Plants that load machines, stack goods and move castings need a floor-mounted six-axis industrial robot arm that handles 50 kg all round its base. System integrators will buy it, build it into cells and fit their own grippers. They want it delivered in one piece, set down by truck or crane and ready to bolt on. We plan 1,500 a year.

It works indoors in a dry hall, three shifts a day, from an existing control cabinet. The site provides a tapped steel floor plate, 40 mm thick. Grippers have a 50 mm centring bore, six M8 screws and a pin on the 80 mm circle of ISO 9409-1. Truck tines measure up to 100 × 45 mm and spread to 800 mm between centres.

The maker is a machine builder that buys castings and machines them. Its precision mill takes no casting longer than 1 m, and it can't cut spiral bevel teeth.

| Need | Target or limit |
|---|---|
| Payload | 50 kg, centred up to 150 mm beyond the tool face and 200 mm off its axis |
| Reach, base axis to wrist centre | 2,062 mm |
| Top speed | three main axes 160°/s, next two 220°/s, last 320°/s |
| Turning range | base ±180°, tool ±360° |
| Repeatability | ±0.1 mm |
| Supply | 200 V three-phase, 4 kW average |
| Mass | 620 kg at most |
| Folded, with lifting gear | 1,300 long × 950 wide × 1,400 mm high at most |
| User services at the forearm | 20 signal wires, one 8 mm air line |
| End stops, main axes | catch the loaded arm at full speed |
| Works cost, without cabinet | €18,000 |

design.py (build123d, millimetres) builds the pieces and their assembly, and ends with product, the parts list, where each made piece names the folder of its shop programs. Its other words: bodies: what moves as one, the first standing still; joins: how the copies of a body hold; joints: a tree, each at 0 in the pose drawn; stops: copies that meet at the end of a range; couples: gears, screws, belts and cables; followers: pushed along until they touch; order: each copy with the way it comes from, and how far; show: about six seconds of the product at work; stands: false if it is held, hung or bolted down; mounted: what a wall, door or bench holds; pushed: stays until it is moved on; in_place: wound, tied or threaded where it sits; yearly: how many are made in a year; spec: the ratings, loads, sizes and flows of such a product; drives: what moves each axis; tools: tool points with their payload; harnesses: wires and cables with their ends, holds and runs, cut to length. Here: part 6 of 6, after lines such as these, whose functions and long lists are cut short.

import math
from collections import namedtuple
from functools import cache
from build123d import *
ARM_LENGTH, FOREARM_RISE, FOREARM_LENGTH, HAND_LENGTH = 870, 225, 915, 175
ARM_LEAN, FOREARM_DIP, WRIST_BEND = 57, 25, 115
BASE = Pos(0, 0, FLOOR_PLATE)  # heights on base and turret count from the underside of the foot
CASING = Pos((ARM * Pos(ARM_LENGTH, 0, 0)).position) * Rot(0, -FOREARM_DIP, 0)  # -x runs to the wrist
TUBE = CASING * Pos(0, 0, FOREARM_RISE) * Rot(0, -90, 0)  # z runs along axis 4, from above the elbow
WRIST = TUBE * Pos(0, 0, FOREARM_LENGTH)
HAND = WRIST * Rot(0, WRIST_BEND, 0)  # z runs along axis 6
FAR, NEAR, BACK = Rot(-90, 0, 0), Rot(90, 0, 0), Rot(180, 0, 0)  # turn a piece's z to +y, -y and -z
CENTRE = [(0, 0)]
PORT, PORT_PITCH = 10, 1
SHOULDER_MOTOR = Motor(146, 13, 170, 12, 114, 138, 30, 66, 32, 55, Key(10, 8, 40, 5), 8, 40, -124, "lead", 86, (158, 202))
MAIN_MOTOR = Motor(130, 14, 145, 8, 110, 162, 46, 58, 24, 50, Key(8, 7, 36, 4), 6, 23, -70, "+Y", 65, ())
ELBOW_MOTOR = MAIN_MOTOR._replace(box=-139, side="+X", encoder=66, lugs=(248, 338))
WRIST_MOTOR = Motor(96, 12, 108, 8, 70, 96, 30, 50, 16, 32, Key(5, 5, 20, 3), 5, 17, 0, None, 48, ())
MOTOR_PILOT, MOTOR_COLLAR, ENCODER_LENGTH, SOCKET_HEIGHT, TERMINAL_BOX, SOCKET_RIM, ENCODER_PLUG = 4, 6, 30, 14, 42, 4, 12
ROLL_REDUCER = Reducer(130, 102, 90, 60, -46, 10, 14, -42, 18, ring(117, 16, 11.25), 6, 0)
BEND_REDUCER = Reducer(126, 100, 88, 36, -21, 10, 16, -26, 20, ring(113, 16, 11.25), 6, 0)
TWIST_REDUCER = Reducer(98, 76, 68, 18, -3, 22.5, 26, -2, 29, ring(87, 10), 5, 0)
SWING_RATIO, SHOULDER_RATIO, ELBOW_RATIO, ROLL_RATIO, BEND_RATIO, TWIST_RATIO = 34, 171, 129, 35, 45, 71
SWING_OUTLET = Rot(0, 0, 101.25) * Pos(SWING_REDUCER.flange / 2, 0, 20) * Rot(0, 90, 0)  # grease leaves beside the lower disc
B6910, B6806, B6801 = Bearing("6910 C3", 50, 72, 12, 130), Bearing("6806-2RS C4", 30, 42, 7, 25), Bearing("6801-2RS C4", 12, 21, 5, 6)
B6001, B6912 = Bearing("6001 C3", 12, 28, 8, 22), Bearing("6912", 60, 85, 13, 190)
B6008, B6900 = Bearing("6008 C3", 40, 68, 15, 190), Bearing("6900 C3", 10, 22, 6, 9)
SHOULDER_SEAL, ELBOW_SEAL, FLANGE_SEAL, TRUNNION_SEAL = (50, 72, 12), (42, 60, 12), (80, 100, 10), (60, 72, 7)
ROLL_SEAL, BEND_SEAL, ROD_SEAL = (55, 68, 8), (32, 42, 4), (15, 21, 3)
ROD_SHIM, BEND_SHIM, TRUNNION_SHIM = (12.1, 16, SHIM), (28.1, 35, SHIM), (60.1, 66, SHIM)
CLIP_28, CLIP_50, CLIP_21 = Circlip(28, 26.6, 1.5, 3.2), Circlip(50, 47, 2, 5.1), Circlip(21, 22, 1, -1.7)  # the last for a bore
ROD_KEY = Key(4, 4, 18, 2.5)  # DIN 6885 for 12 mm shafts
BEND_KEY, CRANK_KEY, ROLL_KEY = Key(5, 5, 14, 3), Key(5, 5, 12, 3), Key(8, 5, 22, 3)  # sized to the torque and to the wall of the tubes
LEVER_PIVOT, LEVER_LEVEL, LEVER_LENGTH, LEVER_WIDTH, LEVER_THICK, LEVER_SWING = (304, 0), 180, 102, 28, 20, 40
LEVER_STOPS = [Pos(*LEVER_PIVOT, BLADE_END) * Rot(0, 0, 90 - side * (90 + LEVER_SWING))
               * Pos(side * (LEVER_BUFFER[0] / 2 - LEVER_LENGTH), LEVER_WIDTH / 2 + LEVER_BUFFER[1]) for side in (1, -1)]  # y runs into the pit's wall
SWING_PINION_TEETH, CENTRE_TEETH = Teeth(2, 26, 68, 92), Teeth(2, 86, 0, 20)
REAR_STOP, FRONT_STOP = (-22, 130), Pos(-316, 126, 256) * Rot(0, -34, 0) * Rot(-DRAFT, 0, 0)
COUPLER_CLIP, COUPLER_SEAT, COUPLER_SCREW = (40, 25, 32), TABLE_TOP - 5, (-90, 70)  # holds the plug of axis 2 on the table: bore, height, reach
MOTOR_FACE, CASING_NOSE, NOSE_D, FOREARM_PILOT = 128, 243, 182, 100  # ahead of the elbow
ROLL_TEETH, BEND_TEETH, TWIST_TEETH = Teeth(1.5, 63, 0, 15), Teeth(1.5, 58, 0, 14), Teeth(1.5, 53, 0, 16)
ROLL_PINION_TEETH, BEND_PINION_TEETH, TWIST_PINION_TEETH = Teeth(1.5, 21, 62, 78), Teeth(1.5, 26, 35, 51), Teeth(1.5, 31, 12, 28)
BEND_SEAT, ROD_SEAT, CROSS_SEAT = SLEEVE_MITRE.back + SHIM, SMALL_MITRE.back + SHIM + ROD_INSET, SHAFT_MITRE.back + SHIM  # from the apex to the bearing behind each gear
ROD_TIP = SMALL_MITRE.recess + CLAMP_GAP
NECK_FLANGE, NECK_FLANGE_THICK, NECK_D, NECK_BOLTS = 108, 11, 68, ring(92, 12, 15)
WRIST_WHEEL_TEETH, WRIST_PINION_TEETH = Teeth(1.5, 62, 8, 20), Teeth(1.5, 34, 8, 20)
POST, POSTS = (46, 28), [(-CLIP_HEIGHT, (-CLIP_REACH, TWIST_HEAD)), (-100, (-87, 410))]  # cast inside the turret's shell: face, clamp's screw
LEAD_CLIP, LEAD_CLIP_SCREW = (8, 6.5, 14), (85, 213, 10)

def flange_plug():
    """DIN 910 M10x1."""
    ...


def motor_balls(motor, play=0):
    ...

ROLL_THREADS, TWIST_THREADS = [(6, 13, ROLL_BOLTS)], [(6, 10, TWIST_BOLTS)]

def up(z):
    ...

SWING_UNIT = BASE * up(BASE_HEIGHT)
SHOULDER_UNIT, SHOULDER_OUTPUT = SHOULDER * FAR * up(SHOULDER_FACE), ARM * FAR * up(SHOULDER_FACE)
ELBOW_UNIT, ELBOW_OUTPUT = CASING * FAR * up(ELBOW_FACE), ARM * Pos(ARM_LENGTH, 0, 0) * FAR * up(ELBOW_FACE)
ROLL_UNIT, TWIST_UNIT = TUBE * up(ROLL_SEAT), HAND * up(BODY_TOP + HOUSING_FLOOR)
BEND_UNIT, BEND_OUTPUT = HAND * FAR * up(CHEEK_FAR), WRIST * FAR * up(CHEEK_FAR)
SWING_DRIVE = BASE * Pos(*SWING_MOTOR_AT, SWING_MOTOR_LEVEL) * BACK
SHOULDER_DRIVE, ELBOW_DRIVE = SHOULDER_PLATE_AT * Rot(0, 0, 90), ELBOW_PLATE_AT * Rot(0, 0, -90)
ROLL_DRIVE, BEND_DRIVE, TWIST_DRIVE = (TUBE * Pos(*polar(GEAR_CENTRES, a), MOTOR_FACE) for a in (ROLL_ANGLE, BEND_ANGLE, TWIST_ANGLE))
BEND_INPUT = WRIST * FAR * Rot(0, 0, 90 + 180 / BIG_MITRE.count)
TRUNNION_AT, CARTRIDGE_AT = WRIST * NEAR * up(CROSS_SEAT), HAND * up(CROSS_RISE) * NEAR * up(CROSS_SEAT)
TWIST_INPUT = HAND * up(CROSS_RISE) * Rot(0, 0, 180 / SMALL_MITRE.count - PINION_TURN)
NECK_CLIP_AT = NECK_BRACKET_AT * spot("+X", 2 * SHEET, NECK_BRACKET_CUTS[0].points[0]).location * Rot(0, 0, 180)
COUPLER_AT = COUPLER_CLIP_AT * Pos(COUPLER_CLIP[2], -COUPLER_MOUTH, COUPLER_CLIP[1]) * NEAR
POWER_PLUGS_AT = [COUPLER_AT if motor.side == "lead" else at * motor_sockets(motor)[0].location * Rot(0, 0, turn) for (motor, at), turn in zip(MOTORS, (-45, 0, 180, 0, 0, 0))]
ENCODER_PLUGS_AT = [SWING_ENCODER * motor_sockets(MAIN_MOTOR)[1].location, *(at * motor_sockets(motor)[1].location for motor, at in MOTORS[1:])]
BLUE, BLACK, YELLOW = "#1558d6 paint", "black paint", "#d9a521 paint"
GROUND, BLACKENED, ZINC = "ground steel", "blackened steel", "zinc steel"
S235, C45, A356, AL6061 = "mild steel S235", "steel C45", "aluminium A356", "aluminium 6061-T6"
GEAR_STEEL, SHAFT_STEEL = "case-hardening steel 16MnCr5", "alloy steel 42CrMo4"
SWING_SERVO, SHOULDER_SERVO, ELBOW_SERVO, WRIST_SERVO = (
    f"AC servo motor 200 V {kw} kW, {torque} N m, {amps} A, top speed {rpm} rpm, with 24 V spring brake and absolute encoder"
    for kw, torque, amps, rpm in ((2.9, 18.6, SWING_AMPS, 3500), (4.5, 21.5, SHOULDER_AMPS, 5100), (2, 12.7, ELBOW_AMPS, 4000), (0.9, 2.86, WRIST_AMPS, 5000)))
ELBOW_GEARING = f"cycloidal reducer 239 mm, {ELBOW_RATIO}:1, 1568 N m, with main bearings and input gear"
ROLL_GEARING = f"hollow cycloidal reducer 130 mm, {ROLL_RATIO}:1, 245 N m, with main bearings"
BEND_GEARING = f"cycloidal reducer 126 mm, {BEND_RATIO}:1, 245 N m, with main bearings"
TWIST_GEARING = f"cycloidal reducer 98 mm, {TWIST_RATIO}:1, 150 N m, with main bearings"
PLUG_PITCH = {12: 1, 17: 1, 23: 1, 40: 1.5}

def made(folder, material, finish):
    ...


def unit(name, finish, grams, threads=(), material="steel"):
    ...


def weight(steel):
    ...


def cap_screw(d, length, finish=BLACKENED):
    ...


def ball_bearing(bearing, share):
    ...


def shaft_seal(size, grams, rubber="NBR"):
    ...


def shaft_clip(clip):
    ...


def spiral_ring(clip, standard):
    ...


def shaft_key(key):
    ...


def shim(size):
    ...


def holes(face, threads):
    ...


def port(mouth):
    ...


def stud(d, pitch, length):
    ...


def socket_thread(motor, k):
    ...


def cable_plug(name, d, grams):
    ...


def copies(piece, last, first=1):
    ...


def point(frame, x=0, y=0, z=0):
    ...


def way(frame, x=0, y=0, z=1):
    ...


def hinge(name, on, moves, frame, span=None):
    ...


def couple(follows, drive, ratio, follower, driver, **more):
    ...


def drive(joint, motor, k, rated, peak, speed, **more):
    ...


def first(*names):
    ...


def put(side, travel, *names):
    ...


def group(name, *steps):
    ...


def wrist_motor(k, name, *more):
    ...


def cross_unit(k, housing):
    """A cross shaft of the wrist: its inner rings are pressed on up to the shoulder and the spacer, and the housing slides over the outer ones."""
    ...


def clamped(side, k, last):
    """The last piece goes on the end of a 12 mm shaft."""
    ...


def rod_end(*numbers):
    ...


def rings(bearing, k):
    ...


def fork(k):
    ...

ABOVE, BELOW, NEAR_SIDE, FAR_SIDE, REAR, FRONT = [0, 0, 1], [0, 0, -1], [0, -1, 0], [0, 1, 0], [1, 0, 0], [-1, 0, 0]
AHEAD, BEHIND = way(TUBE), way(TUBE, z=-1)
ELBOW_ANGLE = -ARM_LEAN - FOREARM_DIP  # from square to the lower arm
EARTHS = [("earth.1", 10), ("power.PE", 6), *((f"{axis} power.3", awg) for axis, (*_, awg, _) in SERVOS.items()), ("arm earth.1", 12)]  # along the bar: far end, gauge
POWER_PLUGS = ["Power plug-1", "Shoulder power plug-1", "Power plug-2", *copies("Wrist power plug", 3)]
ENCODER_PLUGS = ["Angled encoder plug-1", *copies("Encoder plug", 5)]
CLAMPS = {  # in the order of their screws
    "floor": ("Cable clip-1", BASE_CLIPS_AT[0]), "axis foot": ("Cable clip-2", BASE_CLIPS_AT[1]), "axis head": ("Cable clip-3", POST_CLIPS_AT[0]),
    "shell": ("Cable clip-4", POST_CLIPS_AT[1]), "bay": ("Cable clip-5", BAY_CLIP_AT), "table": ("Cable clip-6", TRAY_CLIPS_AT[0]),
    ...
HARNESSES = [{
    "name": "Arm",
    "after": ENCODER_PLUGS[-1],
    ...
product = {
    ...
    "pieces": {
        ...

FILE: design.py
        "Elbow lip seal": shaft_seal(ELBOW_SEAL, 32, "FKM"),
        "Elbow plate screw": cap_screw(6, 30, ZINC),
        "Elbow motor frame": unit(ELBOW_SERVO, BLACK, 4800),
        "Elbow motor stator": unit(ELBOW_SERVO, "copper", 3400),
        "Elbow motor brake": unit(ELBOW_SERVO, BLACK, 4200, socket_thread(ELBOW_MOTOR, 0)),
        "Elbow motor encoder": unit(ELBOW_SERVO, "black plastic", 280, socket_thread(ELBOW_MOTOR, 1)),
        "Elbow motor rotor": unit(ELBOW_SERVO, GROUND, 2750, holes(ELBOW_MOTOR.reach, [(ELBOW_MOTOR.tap, 3 * ELBOW_MOTOR.tap, CENTRE)])),
        "Elbow motor bearing": unit(ELBOW_SERVO, GROUND, weight(motor_balls(ELBOW_MOTOR))),
        "Elbow input gear": unit(ELBOW_GEARING, GROUND, 850),
        "Elbow gear screw": cap_screw(6, 110),
        "Elbow motor screw": cap_screw(8, 55, ZINC),
        "User plate": made("user_plate", "aluminium 5052-H32", BLUE),
        "User plate screw": cap_screw(4, 12, BLUE),
        "Spare port screw": cap_screw(8, 6, BLUE),
        "Black cap": unit("push-on rubber dust cap 23 mm", "black plastic", 3, material="rubber NBR"),
        "Red cap": unit("push-on rubber dust cap 23 mm, red", "#e02030 plastic", 3, material="rubber NBR"),
        "Neck bracket": made("neck_bracket", S235, BLACK),
        "Bracket screw": cap_screw(6, 12),
        "Pouch bracket": made("pouch_bracket", S235, BLACK),
        "Lead clip": unit(f"rubber-lined cable clamp DIN 3016, {LEAD_CLIP[0]} x 15, for M6", ZINC, 8),
        "Harness pouch": unit("harness pouch of coated fabric", "#4a5052 plastic", 60, material="fabric"),
        "Pouch screw": cap_screw(3, 6),
        "Wrist motor frame": unit(WRIST_SERVO, BLACK, 1500),
        "Wrist motor stator": unit(WRIST_SERVO, "copper", 750),
        "Wrist motor brake": unit(WRIST_SERVO, BLACK, 1300, socket_thread(WRIST_MOTOR, 0)),
        "Wrist motor encoder": unit(WRIST_SERVO, "black plastic", 130, socket_thread(WRIST_MOTOR, 1)),
        "Wrist motor rotor": unit(WRIST_SERVO, GROUND, 750, holes(WRIST_MOTOR.reach, [(WRIST_MOTOR.tap, 3 * WRIST_MOTOR.tap, CENTRE)])),
        "Wrist motor bearing": unit(WRIST_SERVO, GROUND, weight(motor_balls(WRIST_MOTOR))),
        "Roll pinion": made("roll_pinion", GEAR_STEEL, GROUND),
        "Wrist collar": made("wrist_collar", C45, BLACKENED),
        "Roll pinion screw": cap_screw(5, 16),
        "Bearing 6900 balls": ball_bearing(B6900, 0.2),
        "Bearing 6900 outer ring": ball_bearing(B6900, 0.46),
        "Bearing 6900 inner ring": ball_bearing(B6900, 0.34),
        "Pinion pin": made("pinion_pin", SHAFT_STEEL, GROUND),
        "Bend pinion": made("bend_pinion", GEAR_STEEL, GROUND),
        "Bend pinion screw": cap_screw(5, 40),
        "Twist pinion": made("twist_pinion", GEAR_STEEL, GROUND),
        "Twist pinion screw": cap_screw(5, 16),
        "Wrist motor screw": cap_screw(8, 25),
        "Power plug": cable_plug("M23 power plug, angled, 6 poles, contacts to 6 mm2", MAIN_MOTOR.plug, 110),
        "Shoulder power plug": cable_plug("M40 power plug, straight, 6 poles", SHOULDER_MOTOR.plug, 320),
        "Shoulder lead socket": unit("M40 power coupler, straight, 6 poles", BLACK, 280, stud(SHOULDER_MOTOR.plug, PLUG_PITCH[SHOULDER_MOTOR.plug], 9), "zinc"),
        "Socket clip": unit(f"rubber-lined cable clamp DIN 3016, {COUPLER_CLIP[0]} x 15, for M6", ZINC, 28),
        "Wrist power plug": cable_plug("M17 power plug, straight, 6 poles", WRIST_MOTOR.plug, 45),
        "Angled encoder plug": cable_plug("M12 plug, angled, screened, 8 poles", ENCODER_PLUG, 24),
        "Encoder plug": cable_plug("M12 plug, straight, screened, 8 poles", ENCODER_PLUG, 20),
        "Forearm": made("forearm", A356, BLUE),
        "Forearm dowel": {"bought": "ISO2338 6x20"},
        "Forearm screw": cap_screw(8, 30, BLUE),
        "Roll shaft": made("roll_shaft", SHAFT_STEEL, BLACKENED),
        "Roll shaft seal": shaft_seal(ROLL_SEAL, 20),
        "Bend shaft seal": shaft_seal(BEND_SEAL, 4),
        "Twist shaft seal": shaft_seal(ROD_SEAL, 1),
        "Roll key": shaft_key(ROLL_KEY),
        "Bearing 6910 balls": ball_bearing(B6910, 0.2),
        "Bearing 6910 outer ring": ball_bearing(B6910, 0.46),
        "Bearing 6910 inner ring": ball_bearing(B6910, 0.34),
        "Retaining washer": unit("large or penny washer ISO7093 M5, 15 x 1, zinc steel", ZINC, 1.2),
        "Retaining screw": cap_screw(5, 10),
        "Roll wheel": made("roll_wheel", GEAR_STEEL, GROUND),
        "Circlip 50": shaft_clip(CLIP_50),
        "Bend shaft": made("bend_shaft", SHAFT_STEEL, BLACKENED),
        "Bend key": shaft_key(BEND_KEY),
        "Bearing 6806 balls": ball_bearing(B6806, 0.2),
        "Bearing 6806 outer ring": ball_bearing(B6806, 0.46),
        "Bearing 6806 inner ring": ball_bearing(B6806, 0.34),
        "Bend retainer": made("bend_retainer", S235, BLACKENED),
        "Bend retainer screw": cap_screw(3, 8),
        "Bend wheel": made("bend_wheel", GEAR_STEEL, GROUND),
        "Big mitre": made("big_mitre", GEAR_STEEL, GROUND),
        "Sleeve mitre": made("sleeve_mitre", GEAR_STEEL, GROUND),
        "Crank key": shaft_key(CRANK_KEY),
        "Bend shim": shim(BEND_SHIM),
        "Circlip 28": spiral_ring(CLIP_28, "DIN 471"),
        "Twist shaft": made("twist_shaft", SHAFT_STEEL, BLACKENED),
        "Rod key": shaft_key(ROD_KEY),
        "Bearing 6801 balls": ball_bearing(B6801, 0.2),
        "Bearing 6801 outer ring": ball_bearing(B6801, 0.46),
        "Bearing 6801 inner ring": ball_bearing(B6801, 0.34),
        "Circlip 21": spiral_ring(CLIP_21, "DIN 472"),
        "Rod spacer": made("rod_spacer", C45, BLACKENED),
        "Twist wheel": made("twist_wheel", GEAR_STEEL, GROUND),
        "Small mitre": made("small_mitre", GEAR_STEEL, GROUND),
        "Nose spacer": made("nose_spacer", C45, BLACKENED),
        "Rod shim": shim(ROD_SHIM),
        "Rod collar": made("rod_collar", C45, BLACKENED),
        "Rod end screw": cap_screw(4, 12),
        "Roll reducer case": unit(ROLL_GEARING, BLUE, 1350),
        "Roll reducer carrier": unit(ROLL_GEARING, GROUND, 1700, holes(ROLL_REDUCER.out, ROLL_THREADS)),
        "Roll reducer crank": unit(ROLL_GEARING, GROUND, 650),
        "Roll case screw": cap_screw(6, 35, BLUE),
        "Roll flange": made("roll_flange", C45, BLUE),
        "Roll flange screw": cap_screw(6, 20),
        "Wrist base": made("wrist_base", "ductile iron", BLUE),
        "Wrist base screw": cap_screw(6, 20, BLUE),
        "End cap": made("end_cap", C45, BLUE),
        "Wrist body": made("wrist_body", A356, BLUE),
        "Bend reducer case": unit(BEND_GEARING, BLACKENED, 900),
        "Bend reducer carrier": unit(BEND_GEARING, BLACKENED, 1650, port(up(BEND_REDUCER.out))),
        "Bend reducer crank": unit(BEND_GEARING, GROUND, 400),
        "Bend case screw": cap_screw(6, 25),
        "Bend carrier screw": cap_screw(6, 55),
        "Trunnion": made("trunnion", C45, BLACKENED),
        "Trunnion screw": cap_screw(4, 30),
        "Bearing 6912 balls": ball_bearing(B6912, 0.2),
        "Bearing 6912 outer ring": ball_bearing(B6912, 0.46),
        "Bearing 6912 inner ring": ball_bearing(B6912, 0.34),
        "Trunnion shim": shim(TRUNNION_SHIM),
        "Trunnion lip seal": shaft_seal(TRUNNION_SEAL, 18),
        "Bearing plate": made("bearing_plate", S235, BLACKENED),
        "Bearing plate screw": {"bought": "ISO7380 M4x12"},
        "Cartridge": made("cartridge", C45, BLACKENED),
        "Cartridge screw": {"bought": "ISO7380 M4x12"},
        "Cross shaft": made("cross_shaft", GEAR_STEEL, GROUND),
        "Bearing spacer": made("bearing_spacer", C45, BLACKENED),
        "Bearing 6001 balls": ball_bearing(B6001, 0.2),
        "Bearing 6001 outer ring": ball_bearing(B6001, 0.46),
        "Bearing 6001 inner ring": ball_bearing(B6001, 0.34),
        "Wrist wheel": made("wrist_wheel", GEAR_STEEL, GROUND),
        "Wrist pinion": made("wrist_pinion", GEAR_STEEL, GROUND),
        "Wrist cover": made("wrist_cover", A356, BLUE),
        "Wrist cover screw": cap_screw(6, 16),
        "Twist housing": made("twist_housing", "ductile iron", BLUE),
        "Twist housing screw": cap_screw(6, 25),
        "Twist reducer case": unit(TWIST_GEARING, GROUND, 700),
        "Twist reducer carrier": unit(TWIST_GEARING, GROUND, 780, holes(TWIST_REDUCER.out, TWIST_THREADS)),
        "Twist reducer crank": unit(TWIST_GEARING, GROUND, 100, holes(ROD_TIP, [(4, -10, CENTRE)])),
        "Twist case screw": cap_screw(5, 30),
        "Flange lip seal": shaft_seal(FLANGE_SEAL, 60),
        "Tool flange": made("tool_flange", C45, "#b8a850 paint"),
        "Flange dowel": {"bought": "ISO2338 8x20"},
        "Tool flange screw": cap_screw(6, 25),
        "Flange plug": unit("screw plug M10x1 with collar and hexagon head, DIN 910", BLACKENED, weight(flange_plug()), stud(PORT, PORT_PITCH, 8)),
    },
    "bodies": {
        "base": ["Base-1"],
        "lever": ["Stop lever-1"],
        "turret": ["Swing reducer carrier-1", *copies("Swing cycloid disc", 2), *copies("Swing crankshaft", 3), "Turret-1", *copies("Swing carrier screw", 12),
            "Stop dog-1", "Dog screw-1", "Cable tube-1", *copies("Tube O-ring", 2), *copies("Tube screw", 3), *copies("Tube bush", 2), "Grease nipple-1", "Grease plug-2",
            "Swing motor frame-1", "Swing motor stator-1", "Swing motor brake-1", "Swing motor encoder-1", *copies("Swing motor screw", 4),
            "Zero mark screw-1", "Cable tray-1", *copies("Tray screw", 2), *copies("Cable clip", 7, 3), "Loop clip-1", *copies("Clip screw", 8, 3),
            *copies("Clip nut", 2), "Buffer foot-1", "Rear buffer-1", "Front buffer-1", *copies("Fork foot", 4), *copies("Fork pocket", 4), *copies("Fork eye", 8), *copies("Fork washer", 8),
            *copies("Fork screw", 8), "Shoulder reducer case-1", "Shoulder O-ring-1", *copies("Shoulder case screw", 16), "Shoulder plate-1",
            "Shoulder lip seal-1", *copies("Shoulder plate screw", 2), "Shoulder motor frame-1", "Shoulder motor stator-1", "Shoulder motor brake-1",
            "Shoulder motor encoder-1", *copies("Shoulder motor screw", 4), "Power plug-1", "Shoulder power plug-1", "Angled encoder plug-1", "Encoder plug-1",
            "Bearing 6008 outer ring-1", "Shoulder lead socket-1", "Socket clip-1", "Clip screw-15", "Harness wrap-1", *copies("Wrap screw", 2)],
        "centre gear": ["Swing reducer sun-1", "Centre gear-1", *copies("Centre gear screw", 6)],
        "swing rotor": ["Swing motor rotor-1", *copies("Swing motor bearing", 2), "Swing pinion-1", "Swing collar-1", "Swing pinion screw-1",
            "Bearing 6008 balls-1", "Bearing 6008 inner ring-1"],
        "lower arm": ["Shoulder reducer carrier-1", *copies("Shoulder cycloid disc", 2), *copies("Shoulder crankshaft", 3), "Lower arm-1",
            *copies("Shoulder carrier screw", 18), *copies("Shoulder inner screw", 6), *copies("Grease nipple", 3, 2), "Arm cover-1",
            *copies("Arm cover screw", 4), "Cable guide-1", *copies("Guide screw", 2), *copies("Loop clip", 4, 2), *copies("Clip screw", 11, 9),
            "Arm earth washer-1", "Arm earth screw-1", *copies("Stopper pin", 2), *copies("Stopper screw", 2), "Elbow reducer carrier-1", *copies("Elbow cycloid disc", 2),
            *copies("Elbow crankshaft", 3), *copies("Elbow carrier screw", 16), *copies("Elbow inner screw", 6)],
        "shoulder rotor": ["Shoulder motor rotor-1", *copies("Shoulder motor bearing", 2), "Shoulder input gear-1", "Shoulder gear screw-1"],
        "upper arm": ["Elbow reducer case-1", "Elbow O-ring-1", "Elbow casing-1", "Grease nipple-4", *copies("Grease plug", 5, 3), "Neck bush-1",
            *copies("Elbow buffer", 2), *copies("Buffer screw", 8, 5), "Bowl screw-1",
            *copies("Elbow case screw", 12), "Elbow plate-1", "Elbow lip seal-1", *copies("Elbow plate screw", 2), "Elbow motor frame-1",
            "Elbow motor stator-1", "Elbow motor brake-1", "Elbow motor encoder-1", *copies("Elbow motor screw", 4), "User plate-1",
            *copies("User plate screw", 3), "Spare port screw-1", *copies("User socket", 4, 3), "Air union-2", *copies("Bulkhead nut", 6, 4),
            *copies("Black cap", 2), "Red cap-1", "Neck bracket-1", *copies("Bracket screw", 4), "Pouch bracket-1", "Loop clip-5", "Cable clip-8",
            "Lead clip-1", *copies("Clip screw", 14, 12), *copies("Clip nut", 5, 3), "Harness pouch-1", *copies("Pouch screw", 2), *copies("Wrist motor frame", 3),
            *copies("Wrist motor stator", 3), *copies("Wrist motor brake", 3), *copies("Wrist motor encoder", 3), *copies("Wrist motor screw", 12),
            "Zero mark screw-2", "Power plug-2", *copies("Wrist power plug", 3), *copies("Encoder plug", 5, 2), "Forearm-1", "Forearm dowel-1", *copies("Forearm screw", 16),
            "Bearing 6910 outer ring-1", *copies("Retaining washer", 3), *copies("Retaining screw", 3), "Roll reducer case-1", *copies("Roll case screw", 16),
            *copies("Roll shaft seal", 2), "Pinion pin-1", "Bearing 6900 inner ring-1"],
        "elbow rotor": ["Elbow motor rotor-1", *copies("Elbow motor bearing", 2), "Elbow input gear-1", "Elbow gear screw-1"],
        "roll rotor": ["Wrist motor rotor-1", *copies("Wrist motor bearing", 2), "Roll pinion-1", "Wrist collar-1", "Roll pinion screw-1",
            "Bearing 6900 balls-1", "Bearing 6900 outer ring-1"],
        "bend rotor": ["Wrist motor rotor-2", "Wrist motor bearing-4", "Bend pinion-1", "Wrist collar-2", "Bend pinion screw-1"],
        "twist rotor": ["Wrist motor rotor-3", "Twist pinion-1", "Wrist collar-3", "Twist pinion screw-1"],
        "bend rotor with roll": ["Wrist motor bearing-3"],
        "twist rotor with roll": ["Wrist motor bearing-5"],
        "twist rotor with bend": ["Wrist motor bearing-6"],
        "roll shaft": ["Roll shaft-1", *copies("Roll key", 2), "Bearing 6910 balls-1", "Bearing 6910 inner ring-1", "Roll wheel-1", "Circlip 50-1",
            "Bearing 6806 outer ring-1", "Roll reducer crank-1", *copies("Bend shaft seal", 2)],
        "bend shaft": ["Bend shaft-1", *copies("Bend key", 2), *copies("Bearing 6806 balls", 2), *copies("Bearing 6806 inner ring", 2), "Bend wheel-1",
            "Sleeve mitre-1", *copies("Bend shim", 2), *copies("Circlip 28", 2), "Circlip 21-1", *copies("Bearing 6801 outer ring", 2), "Twist shaft seal-1"],
        "wrist base": ["Bearing 6806 outer ring-2", "Bend retainer-1", *copies("Bend retainer screw", 4),
            "Roll reducer carrier-1", "Roll flange-1", *copies("Roll flange screw", 12), "Wrist base-1",
            *copies("Wrist base screw", 12), "End cap-1", "Bend reducer carrier-1", *copies("Bend carrier screw", 12), *copies("Grease plug", 7, 6), "Trunnion-1", "Trunnion shim-1",
            *copies("Trunnion screw", 6), "Bearing 6912 balls-1", "Bearing 6912 inner ring-1", *copies("Bearing 6001 outer ring", 2), "Bearing 6801 outer ring-3"],
        "bend crank": ["Big mitre-1", "Crank key-1", *copies("Bend shim", 4, 3), "Circlip 28-3", "Bend reducer crank-1"],
        "twist shaft": ["Twist shaft-1", *rod_end(1, 2), *copies("Rod shim", 2), "Bearing 6801 balls-1", *copies("Bearing 6801 inner ring", 3), "Twist wheel-1",
            *copies("Rod spacer", 2), "Small mitre-1", "Nose spacer-1"],
        "twist shaft with bend": copies("Bearing 6801 balls", 3, 2),
        "wheel shaft": ["Cross shaft-1", *rod_end(4), *copies("Rod shim", 5, 4), "Bearing spacer-1", *copies("Bearing 6001 balls", 2),
            *copies("Bearing 6001 inner ring", 2), "Wrist wheel-1"],
        "pinion shaft": ["Cross shaft-2", *rod_end(5), *copies("Rod shim", 7, 6), "Bearing spacer-2", *copies("Bearing 6001 balls", 4, 3),
            *copies("Bearing 6001 inner ring", 4, 3), "Wrist pinion-1"],
        "twist crank": ["Small mitre-2", *rod_end(3), "Rod shim-3", "Twist reducer crank-1"],
        "hand": ["Wrist body-1", "Bend reducer case-1", *copies("Bend case screw", 16), "Bearing 6912 outer ring-1", "Cartridge-1",
            *copies("Cartridge screw", 4), *copies("Bearing 6001 outer ring", 4, 3), "Wrist cover-1", *copies("Wrist cover screw", 6), "Grease plug-8",
            "Trunnion lip seal-1", "Bearing plate-1", *copies("Bearing plate screw", 4),
            "Twist housing-1", *copies("Twist housing screw", 8), "Twist reducer case-1", *copies("Twist case screw", 10), "Flange lip seal-1"],
        "flange": ["Twist reducer carrier-1", "Tool flange-1", *copies("Flange dowel", 2), *copies("Tool flange screw", 6), "Flange plug-1"],
    },
    "joins": [
        *([f"Flange dowel-{k}", "Tool flange-1", "press"] for k in (1, 2)),
        *([f"Tube bush-{k}", "Cable tube-1", "press"] for k in (1, 2)), ["Neck bush-1", "Elbow casing-1", "press"],
        ["Forearm dowel-1", "Elbow casing-1", "press"], ["Rating plate-1", "Base-1", "glue"], ["Socket clip-1", "Shoulder lead socket-1", "clamp"],
        ["End cap-1", "Wrist base-1", "press"],
        ["Shoulder lip seal-1", "Shoulder plate-1", "press"], ["Elbow lip seal-1", "Elbow plate-1", "press"], ["Flange lip seal-1", "Twist housing-1", "press"],
        ["Black cap-1", "User socket-3", "press"], ["Black cap-2", "User socket-4", "press"], ["Red cap-1", "Air union-2", "press"],
        ["Bearing 6910 outer ring-1", "Forearm-1", "press"], ["Bearing 6910 inner ring-1", "Roll shaft-1", "press"],
        ["Bearing 6806 outer ring-2", "Wrist base-1", "press"], ["Bearing 6801 outer ring-2", "Bend shaft-1", "press"],
        *([f"Bearing 6806 inner ring-{k}", "Bend shaft-1", "press"] for k in (1, 2)),
        *([f"Bearing 6801 inner ring-{k}", "Twist shaft-1", "press"] for k in (1, 2, 3)),
        ["Bearing 6912 inner ring-1", "Trunnion-1", "press"], ["Bearing 6008 inner ring-1", "Swing pinion-1", "press"],
        ["Bearing 6900 outer ring-1", "Roll pinion-1", "press"], ["Pinion pin-1", "Elbow casing-1", "press"],
        *([f"{seal} shaft seal-{k}", seat, "press"] for seal, seat in (("Roll", "Forearm-1"), ("Bend", "Roll shaft-1")) for k in (1, 2)),
        ["Twist shaft seal-1", "Bend shaft-1", "press"], ["Trunnion lip seal-1", "Wrist body-1", "press"],
        *([f"Bearing 6001 inner ring-{k}", f"Cross shaft-{(k + 1) // 2}", "press"] for k in (1, 2, 3, 4)),
        *([f"Fork pocket-{k}", f"Fork foot-{k}", "weld"] for k in range(1, 5)),  # MAG fillet welds
        *([f"Fork eye-{k}", f"Fork pocket-{(k + 1) // 2}", "weld"] for k in range(1, 9)),
    ],
    "joints": [  # the ranges are the controller's. Buffered stops stand a degree or so past both ends of axes 1, 2 and 3, and bear the drives' peak torques.
        # Those of axes 1 and 3 take 0.25 and 0.15 kJ, an overrun at 55 and 105 degrees a second with full load; from a higher speed the controller must brake first
        hinge("swing", "base", "turret", SWING_UNIT, [-180, 180]),
        hinge("shoulder", "turret", "lower arm", SHOULDER_UNIT * BACK, [ARM_LEAN - 90, ARM_LEAN + 135]),
        hinge("elbow", "lower arm", "upper arm", ELBOW_UNIT, [-85 - ELBOW_ANGLE, 161 - ELBOW_ANGLE]),  # with axis 2 it covers -170 to +251 against the ground
        hinge("roll", "upper arm", "wrist base", ROLL_UNIT, [-360, 360]),
        hinge("bend", "wrist base", "hand", BEND_UNIT, [-125 - WRIST_BEND, 125 - WRIST_BEND]),
        hinge("twist", "hand", "flange", TWIST_UNIT, [-360, 360]),
        hinge("lever", "base", "lever", BASE * Pos(*LEVER_PIVOT, LEVER_LEVEL), [-LEVER_SWING, LEVER_SWING]),
        *(hinge(name, on, name, frame) for name, on, frame in (
            ("centre gear", "turret", SWING_UNIT), ("swing rotor", "turret", SWING_DRIVE * BACK), ("shoulder rotor", "turret", SHOULDER_DRIVE * BACK),
            ("elbow rotor", "upper arm", ELBOW_DRIVE), ("roll rotor", "upper arm", ROLL_DRIVE), ("roll shaft", "upper arm", TUBE * up(CASING_NOSE)),
            ("bend shaft", "wrist base", WRIST * up(-BEND_SEAT)), ("bend crank", "hand", BEND_OUTPUT),
            ("wheel shaft", "hand", TRUNNION_AT), ("pinion shaft", "hand", CARTRIDGE_AT), ("twist crank", "hand", TWIST_UNIT),
            # These shafts also turn with the axes before their own. Each is one rigid piece; its shares are listed as hinges in a row
            ("bend rotor with roll", "upper arm", BEND_DRIVE), ("bend rotor", "bend rotor with roll", BEND_DRIVE),
            ("twist shaft with bend", "wrist base", WRIST * up(-ROD_SEAT)), ("twist shaft", "twist shaft with bend", WRIST * up(-ROD_SEAT)),
            ("twist rotor with roll", "upper arm", TWIST_DRIVE), ("twist rotor with bend", "twist rotor with roll", TWIST_DRIVE),
            ("twist rotor", "twist rotor with bend", TWIST_DRIVE))),
    ],
    "stops": [{"joint": "lever", "at": side * LEVER_SWING, "between": ["Stop lever-1", f"Lever buffer-{k}"]} for k, side in enumerate((-1, 1), 1)],
    "followers": [{"joint": "lever", "between": ["Stop lever-1", "Stop dog-1"], "pushed": True}],
    "couples": [
        couple("centre gear", "swing", -SWING_RATIO, "Swing reducer sun-1", "Swing reducer carrier-1", unit=True),
        couple("swing rotor", "centre gear", -CENTRE_TEETH.count / SWING_PINION_TEETH.count, "Swing pinion-1", "Centre gear-1"),
        couple("shoulder rotor", "shoulder", SHOULDER_RATIO, "Shoulder input gear-1", "Shoulder reducer carrier-1", unit=True),
        couple("elbow rotor", "elbow", -ELBOW_RATIO, "Elbow input gear-1", "Elbow reducer carrier-1", unit=True),
        couple("roll shaft", "roll", -ROLL_RATIO, "Roll reducer crank-1", "Roll reducer carrier-1", unit=True),
        couple("roll rotor", "roll shaft", -ROLL_TEETH.count / ROLL_PINION_TEETH.count, "Roll pinion-1", "Roll wheel-1"),
        couple("bend crank", "bend", BEND_RATIO - 1, "Bend reducer crank-1", "Bend reducer carrier-1", unit=True),
        couple("bend shaft", "bend crank", BEND_RATIO / (BEND_RATIO - 1), "Sleeve mitre-1", "Big mitre-1"),  # 1 : 1 in the wrist base
        *(couple(rotor, shaft, -BEND_TEETH.count / BEND_PINION_TEETH.count, "Bend pinion-1", "Bend wheel-1")
          for rotor, shaft in (("bend rotor with roll", "roll"), ("bend rotor", "bend shaft"))),
        couple("twist crank", "twist", -TWIST_RATIO, "Twist reducer crank-1", "Twist reducer carrier-1", unit=True),
        couple("pinion shaft", "twist crank", -1, "Cross shaft-2", "Small mitre-2"),
        couple("wheel shaft", "pinion shaft", -WRIST_PINION_TEETH.count / WRIST_WHEEL_TEETH.count, "Wrist wheel-1", "Wrist pinion-1"),
        couple("twist shaft with bend", "bend", -1, "Small mitre-1", "Cross shaft-1"),
        couple("twist shaft", "wheel shaft", 1, "Small mitre-1", "Cross shaft-1"),
        *(couple(rotor, shaft, -TWIST_TEETH.count / TWIST_PINION_TEETH.count, "Twist pinion-1", "Twist wheel-1")
          for rotor, shaft in (("twist rotor with roll", "roll"), ("twist rotor with bend", "twist shaft with bend"), ("twist rotor", "twist shaft"))),
    ],
    "drives": [  # motor torque x ratio x 0.8 at most; the speeds are top speeds, at less torque. The twist motor turns with roll as well as with bend
        drive("swing", "Swing", 1, 1650, 4000, 180), drive("shoulder", "Shoulder", 1, 2900, 7300, 178), drive("elbow", "Elbow", 1, 1300, 3300, 178),
        drive("roll", "Wrist", 1, 216, 600, 250), drive("bend", "Wrist", 2, 216, 580, 250, **{"with": "roll"}), drive("twist", "Wrist", 3, 147, 370, 360, **{"with": "bend"}),
    ],
    "tools": [{"on": "Tool flange-1", "at": point(HAND, z=HAND_LENGTH), "payload_kg": 50}],
    "harnesses": HARNESSES,
    "order": [
        group("cable tube", first("Cable tube-1"), put(ABOVE, 180, "Tube O-ring-1"), put(ABOVE, 20, "Tube O-ring-2")),
        group("pedestal",
              first("Base-1"), put(ABOVE, 30, *copies("Lever buffer", 2)),
              *(put(way(at, 0, -1, 0), 40, *copies("Buffer screw", 2 * k, 2 * k - 1)) for k, at in enumerate(LEVER_STOPS, 1)),
              put(ABOVE, 40, "Stop lever-1"), put(ABOVE, 70, "Lever pivot-1"), put(ABOVE, 10, "Rating plate-1"),
              put(ABOVE, 110, "Swing reducer case-1", "Swing reducer carrier-1", "Swing reducer sun-1", *copies("Swing cycloid disc", 2), *copies("Swing crankshaft", 3)),
              put(ABOVE, 60, *copies("Swing case screw", 16)), put(ABOVE, 20, "Centre gear-1"), put(ABOVE, 30, *copies("Centre gear screw", 6)),
              put(ABOVE, 60, "Turret-1"), put(BELOW, 15, "Stop dog-1"), put(BELOW, 90, "Dog screw-1"),
              put(BELOW, 260, *copies("Swing carrier screw", 12)), put(BELOW, 290, "@cable tube"), put(BELOW, 110, *copies("Tube screw", 3)),
              put(BELOW, 110, "Tube bush-1"), put(ABOVE, 20, "Tube bush-2"), put(BELOW, 20, "Bottom cover-1"), put(BELOW, 15, *copies("Bottom screw", 4))),
        first("@pedestal"), *(put(ABOVE, 80, f"Anchor {part}-{k}") for k in range(1, 9) for part in ("washer", "bolt")),
        put(ABOVE, 20, "Grease nipple-1"), put(way(SWING_OUTLET), 15, "Grease plug-1"), put(NEAR_SIDE, 15, "Grease plug-2"),
        put(ABOVE, 70, "Cable tray-1"), put(ABOVE, 25, *copies("Tray screw", 2)), put(ABOVE, 30, "Buffer foot-1"), put(ABOVE, 55, "Rear buffer-1"),
        put(way(FRONT_STOP), 30, "Front buffer-1"),
        group("swing pinion", first("Swing pinion-1"), put(ABOVE, 70, *rings("6008", 1))),
        group("swing motor", first("Swing motor frame-1", "Swing motor stator-1", "Swing motor brake-1", "Swing motor encoder-1", "Swing motor rotor-1", *copies("Swing motor bearing", 2)),
              put(BELOW, 60, "@swing pinion"), put(BELOW, 10, "Swing collar-1"), put(BELOW, 80, "Swing pinion screw-1")),
        put(ABOVE, 330, "@swing motor"), put(ABOVE, 40, *copies("Swing motor screw", 4)),
        group("shoulder reducer", first("Shoulder reducer case-1", "Shoulder reducer carrier-1", *copies("Shoulder cycloid disc", 2), *copies("Shoulder crankshaft", 3)),
              put(NEAR_SIDE, 20, "Shoulder O-ring-1")),
        put(FAR_SIDE, 40, "@shoulder reducer"), put(FAR_SIDE, 60, *copies("Shoulder case screw", 16)),
        group("shoulder plate", first("Shoulder plate-1"), put(FAR_SIDE, 20, "Shoulder lip seal-1")),
        put(NEAR_SIDE, 160, "@shoulder plate"), put(NEAR_SIDE, 40, *copies("Shoulder plate screw", 2)),
        group("shoulder motor", first("Shoulder motor frame-1", "Shoulder motor stator-1", "Shoulder motor brake-1", "Shoulder motor encoder-1", "Shoulder motor rotor-1", *copies("Shoulder motor bearing", 2)),
              put(FAR_SIDE, 60, "Shoulder input gear-1"), put(FAR_SIDE, 140, "Shoulder gear screw-1")),
        put(NEAR_SIDE, 300, "@shoulder motor"), put(NEAR_SIDE, 60, *copies("Shoulder motor screw", 4)),
        group("lead socket", first("Shoulder lead socket-1"), put(FAR_SIDE, 40, "Socket clip-1")), put(ABOVE, 20, "@lead socket"), put(ABOVE, 20, "Clip screw-15"),
        group("lower arm", first("Lower arm-1"), put(NEAR_SIDE, 20, "Arm cover-1"), put(NEAR_SIDE, 20, *copies("Arm cover screw", 4)),
              put(NEAR_SIDE, 35, *copies("Stopper pin", 2)), put(NEAR_SIDE, 65, *copies("Stopper screw", 2)),
              put(FAR_SIDE, 20, "Cable guide-1"), put(FAR_SIDE, 20, *copies("Guide screw", 2)), put(FAR_SIDE, 20, *copies("Grease nipple", 3, 2))),
        put(FAR_SIDE, 90, "@lower arm"), put(FAR_SIDE, 60, *copies("Shoulder carrier screw", 18), *copies("Shoulder inner screw", 6)),
        group("elbow reducer", first("Elbow reducer case-1", "Elbow reducer carrier-1", *copies("Elbow cycloid disc", 2), *copies("Elbow crankshaft", 3)),
              put(NEAR_SIDE, 20, "Elbow O-ring-1")),
        group("elbow plate", first("Elbow plate-1"), put(FAR_SIDE, 20, "Elbow lip seal-1")),
        group("elbow", first("Elbow casing-1"), put(FAR_SIDE, 60, "@elbow reducer"), put(FAR_SIDE, 50, *copies("Elbow case screw", 12)),
              put(NEAR_SIDE, 140, "@elbow plate"), put(NEAR_SIDE, 40, *copies("Elbow plate screw", 2)), put(AHEAD, 45, "Forearm dowel-1", "Pinion pin-1"),
              put(FAR_SIDE, 25, "Grease nipple-4", "Grease plug-4", "Neck bush-1"), put(BEHIND, 15, "Grease plug-3"),
              put(FAR_SIDE, 45, *copies("Elbow buffer", 2)), put(FAR_SIDE, 20, *copies("Buffer screw", 8, 5)), put(NEAR_SIDE, 15, "Bowl screw-1"),
              put(FAR_SIDE, 40, "Neck bracket-1"), put(FAR_SIDE, 20, *copies("Bracket screw", 2))),
        put(NEAR_SIDE, 110, "@elbow"), put(FAR_SIDE, 50, *copies("Elbow carrier screw", 16), *copies("Elbow inner screw", 6)),
        group("roll shaft", first("Roll shaft-1"), put(BEHIND, 20, "Bend shaft seal-1"), put(AHEAD, 10, "Bend shaft seal-2"),
              put(BEHIND, 60, *rings("6910", 1)), put(way(TUBE, 1, 0, 0), 8, *copies("Roll key", 2))),
        group("twist shaft", first("Twist shaft-1"), put(BEHIND, 30, *rings("6801", 1))),
        group("bend shaft", first("Bend shaft-1"), put(BEHIND, 15, "Twist shaft seal-1"), put(BEHIND, 40, *rings("6806", 1)), put(FAR_SIDE, 8, "Bend key-1"), put(BEHIND, 35, "Bend wheel-1"),
              put(BEHIND, 10, "Circlip 28-1"), put(BEHIND, 810, "@twist shaft"), put(AHEAD, 70, *rings("6801", 2)), put(AHEAD, 65, "Circlip 21-1"), put(AHEAD, 65, "Rod spacer-1"),
              put(BEHIND, 25, "Rod shim-1"), put(AHEAD, 65, "Rod shim-2"), put(NEAR_SIDE, 5, *copies("Rod key", 2)), *clamped(BEHIND, 1, "Twist wheel-1")),
        group("forearm", first("Forearm-1"), put(NEAR_SIDE, 15, "Grease plug-5"), put(BEHIND, 30, "Roll shaft seal-1"), put(AHEAD, 95, "Roll shaft seal-2"),
              put(AHEAD, 80, "Roll reducer case-1", "Roll reducer carrier-1", "Roll reducer crank-1"),
              put(AHEAD, 45, *copies("Roll case screw", 16)), put(AHEAD, 20, "Roll flange-1"), put(AHEAD, 30, *copies("Roll flange screw", 12)),
              put(AHEAD, 20, "Wrist base-1"), put(FAR_SIDE, 15, "Grease plug-6"),
              *({"put": [f"Wrist base screw-{k}"], "path": [way(TUBE, z=24), way(TUBE, *p, 0)]} for k, p in enumerate(NECK_BOLTS, 1)),
              put(BEHIND, 540, "@roll shaft"), put(BEHIND, 50, *copies("Retaining washer", 3)), put(BEHIND, 60, *copies("Retaining screw", 3)),
              put(BEHIND, 50, "Roll wheel-1"), put(BEHIND, 10, "Circlip 50-1"), put(BEHIND, 810, "@bend shaft"),
              put(AHEAD, 115, *rings("6806", 2)), put(AHEAD, 110, "Bend retainer-1"), put(AHEAD, 115, *copies("Bend retainer screw", 4)),
              put(AHEAD, 110, "Bend shim-1"), {"put": ["Bend key-2"], "path": [[0, 5, 0], way(TUBE, z=105)]},
              put(AHEAD, 110, "Sleeve mitre-1"), put(AHEAD, 90, "Bend shim-2"), put(AHEAD, 90, "Circlip 28-2"), put(AHEAD, 90, "Small mitre-1"),
              put(AHEAD, 70, "Nose spacer-1"), put(AHEAD, 35, *rings("6801", 3)), *clamped(AHEAD, 2, "Rod spacer-2")),
        put(AHEAD, 110, "@forearm"), put(AHEAD, 30, *copies("Forearm screw", 16)),
        *wrist_motor(1, "Roll", put(AHEAD, 15, *rings("6900", 1))), *wrist_motor(2, "Bend"), *wrist_motor(3, "Twist"),
        group("pouch", first("Pouch bracket-1"), put(NEAR_SIDE, 20, "Harness pouch-1"), put(NEAR_SIDE, 12, *copies("Pouch screw", 2))),
        {"put": ["@pouch"], "path": [[0, -5, 0], way(CASING, 30, 0, 0), [0, -240, 0]]}, put(NEAR_SIDE, 20, *copies("Bracket screw", 4, 3)),
        group("elbow motor", first("Elbow motor frame-1", "Elbow motor stator-1", "Elbow motor brake-1", "Elbow motor encoder-1", "Elbow motor rotor-1", *copies("Elbow motor bearing", 2)),
              put(FAR_SIDE, 60, "Elbow input gear-1"), put(FAR_SIDE, 125, "Elbow gear screw-1")),
        put(NEAR_SIDE, 280, "@elbow motor"), put(NEAR_SIDE, 65, *copies("Elbow motor screw", 4)),
        {"put": ["Shoulder power plug-1"], "path": [[0, 11, 0], [0, 0, 10], [0, 340, 0]]},
        {"put": ENCODER_PLUGS[:1], "path": [way(ENCODER_PLUGS_AT[0], z=12), [0, 0, 60], [0, -150, 0]]},
        *(put(way(at), 10, plug) for plug, at in zip(POWER_PLUGS + ENCODER_PLUGS[1:], POWER_PLUGS_AT + ENCODER_PLUGS_AT[1:]) if at is not COUPLER_AT),
        # The harness is laid from the tray outward, and its clamps are closed round it
        group("harness plate", first("Harness plate-1"), put(ABOVE, 40, "Cable clip-1"), put(ABOVE, 20, "Clip screw-1"),
              put(NEAR_SIDE, 40, "Cable clip-2"), put(NEAR_SIDE, 20, "Clip screw-2")),
        {"put": ["@harness plate"], "path": [[0, 0, 5.5], [62, 0, 0], [0, 0, 10], [110, 0, 0], [0, 0, 5], [200, 0, 0]]}, {"put": copies("Harness plate screw", 2), "path": [[0, 0, 30], [110, 0, 0]]},

        put(REAR, 10, *copies("Base earth washer", len(EARTHS))), put(REAR, 20, *copies("Base earth screw", len(EARTHS))),
        put(FAR_SIDE, 10, "Arm earth washer-1"), put(FAR_SIDE, 20, "Arm earth screw-1"),
        *({"put": [part], "path": [[0, 5 - face, 0], [0, 0, 610 - z], [0, -220, 0]]} for k, (face, (_, z)) in enumerate(POSTS, 3) for part in (f"Cable clip-{k}", f"Clip screw-{k}")),
        *(put(way(at), 20, part) for k, (clip, at) in enumerate(CLAMPS.values(), 1) if k > 4 for part in (clip, f"Clip screw-{k}")),
        put(BELOW, 12, *copies("Clip nut", 2)), put(way(NECK_CLIP_AT, z=-1), 12, "Clip nut-3"), put(FAR_SIDE, 12, *copies("Clip nut", 5, 4)),
        {"put": ["Harness wrap-1"], "in_place": "wound"}, put(ABOVE, 10, *copies("Wrap screw", 2)),
        group("wrist body", first("Wrist body-1"), put(NEAR_SIDE, 50, "Trunnion lip seal-1")), put(ABOVE, 130, "@wrist body"),
        group("bend reducer", first("Bend reducer case-1", "Bend reducer carrier-1", "Bend reducer crank-1"), put(NEAR_SIDE, 25, "Bend shim-3"),
              put(way(BEND_INPUT, 1, 0, 0), 8, "Crank key-1"), put(NEAR_SIDE, 25, "Big mitre-1"), put(NEAR_SIDE, 12, "Bend shim-4"), put(NEAR_SIDE, 12, "Circlip 28-3"),
              put(FAR_SIDE, 15, "Grease plug-7")),
        put(FAR_SIDE, 60, "@bend reducer"), put(FAR_SIDE, 65, *copies("Bend case screw", 16), *copies("Bend carrier screw", 12)),
        group("trunnion", first("Trunnion-1"), put(FAR_SIDE, 45, "Trunnion shim-1"), put(FAR_SIDE, 45, *rings("6912", 1))),
        group("trunnion unit", *cross_unit(1, "@trunnion")), put(NEAR_SIDE, 85, "@trunnion unit"), put(NEAR_SIDE, 40, *copies("Trunnion screw", 6)),
        put(AHEAD, 30, "End cap-1"),  # once both mitre meshes have been tried through its seat
        put(NEAR_SIDE, 30, "Bearing plate-1"), put(NEAR_SIDE, 30, *copies("Bearing plate screw", 4)),
        group("cartridge", *cross_unit(2, "Cartridge-1")), put(NEAR_SIDE, 85, "@cartridge"), put(NEAR_SIDE, 30, *copies("Cartridge screw", 4)),
        *clamped(NEAR_SIDE, 4, "Wrist wheel-1"), *clamped(NEAR_SIDE, 5, "Wrist pinion-1"),
        put(NEAR_SIDE, 20, "Wrist cover-1"), put(NEAR_SIDE, 30, *copies("Wrist cover screw", 6)), put(NEAR_SIDE, 15, "Grease plug-8"),
        group("twist unit", first("Twist housing-1"), put(ABOVE, 80, "Twist reducer case-1", "Twist reducer carrier-1", "Twist reducer crank-1"),
              put(ABOVE, 50, *copies("Twist case screw", 10)), put(BELOW, 25, "Rod shim-3"), {"put": ["Rod key-3"], "path": [way(TWIST_INPUT, 4, 0, 0), [0, 0, -25]]},
              *clamped(BELOW, 3, "Small mitre-2"), put(ABOVE, 40, "Flange lip seal-1")),
        put(ABOVE, 40, "@twist unit"), put(ABOVE, 25, *copies("Twist housing screw", 8)),
        group("tool flange", first("Tool flange-1"), put(BELOW, 15, *copies("Flange dowel", 2))),
        put(ABOVE, 40, "@tool flange"), put(ABOVE, 45, *copies("Tool flange screw", 6)), put(ABOVE, 20, "Flange plug-1"),
        group("user plate", first("User plate-1"), put(NEAR_SIDE, 25, *copies("User socket", 4, 3), "Air union-2", "Spare port screw-1"),
              put(FAR_SIDE, 15, *copies("Bulkhead nut", 6, 4)), put(NEAR_SIDE, 15, *copies("Black cap", 2), "Red cap-1")),
        put(NEAR_SIDE, 20, "@user plate"), put(NEAR_SIDE, 20, *copies("User plate screw", 3)),
        group("panel", first("Panel-1"), put(REAR, 20, "Inlet housing-1", "Inlet insert-1"), put(REAR, 20, "Inlet housing-2", "Inlet insert-2"), put(REAR, 15, *copies("Inlet screw", 8)),
              put(REAR, 25, *copies("User socket", 2), "Air union-1"), put(FRONT, 20, *copies("Bulkhead nut", 3)), put(FRONT, 10, "Earth lock washer-1"),
              put(FRONT, 10, "Earth screw-1")),
        put(REAR, 25, "@panel"), put(REAR, 20, *copies("Panel screw", 8)),
        group("battery", first("Battery plate-1"), put(FRONT, 10, *copies("Standoff", 4)), put(FRONT, 10, "Battery board-1"), put(FRONT, 10, *copies("Board screw", 4)),
              put(FRONT, 20, "Battery pack-1"), put(FRONT, 10, *copies("Pack screw", 2))),
        put(REAR, 30, "@battery"), put(REAR, 15, *copies("Battery plate screw", 4)), put(NEAR_SIDE, 20, *copies("Zero mark screw", 2)),
        # The four fork brackets take two tines or four slings, and come off before the robot runs
        *(step for k in (1, 2, 3, 4) for step in fork(k)),
    ],
    "show": [
        {"move": {"shoulder": 57, "elbow": 82, "bend": -115}, "seconds": 1.3},
        {"move": {"swing": 70, "shoulder": 97, "elbow": 75, "bend": -158, "twist": 90}, "seconds": 1.2},
        {"move": {"swing": 0, "shoulder": 50, "elbow": 95, "roll": 180, "bend": -50, "twist": -90}, "seconds": 1.2},
        {"move": {"swing": -115, "shoulder": 92, "elbow": 85, "roll": 0, "bend": -173, "twist": -280}, "seconds": 1.4},
        {"move": {"swing": 0, "shoulder": 0, "elbow": 0, "roll": 0, "bend": 0, "twist": 0}, "seconds": 1.5},
    ],
    "stands": False,
    "mounted": ["Base-1", *copies("Anchor bolt", 8)],
    "spec": {"grams": 550000, "volts": 200, "watts": 4000, "mates": [["Tool flange-1", "PCD 80"]]},
}
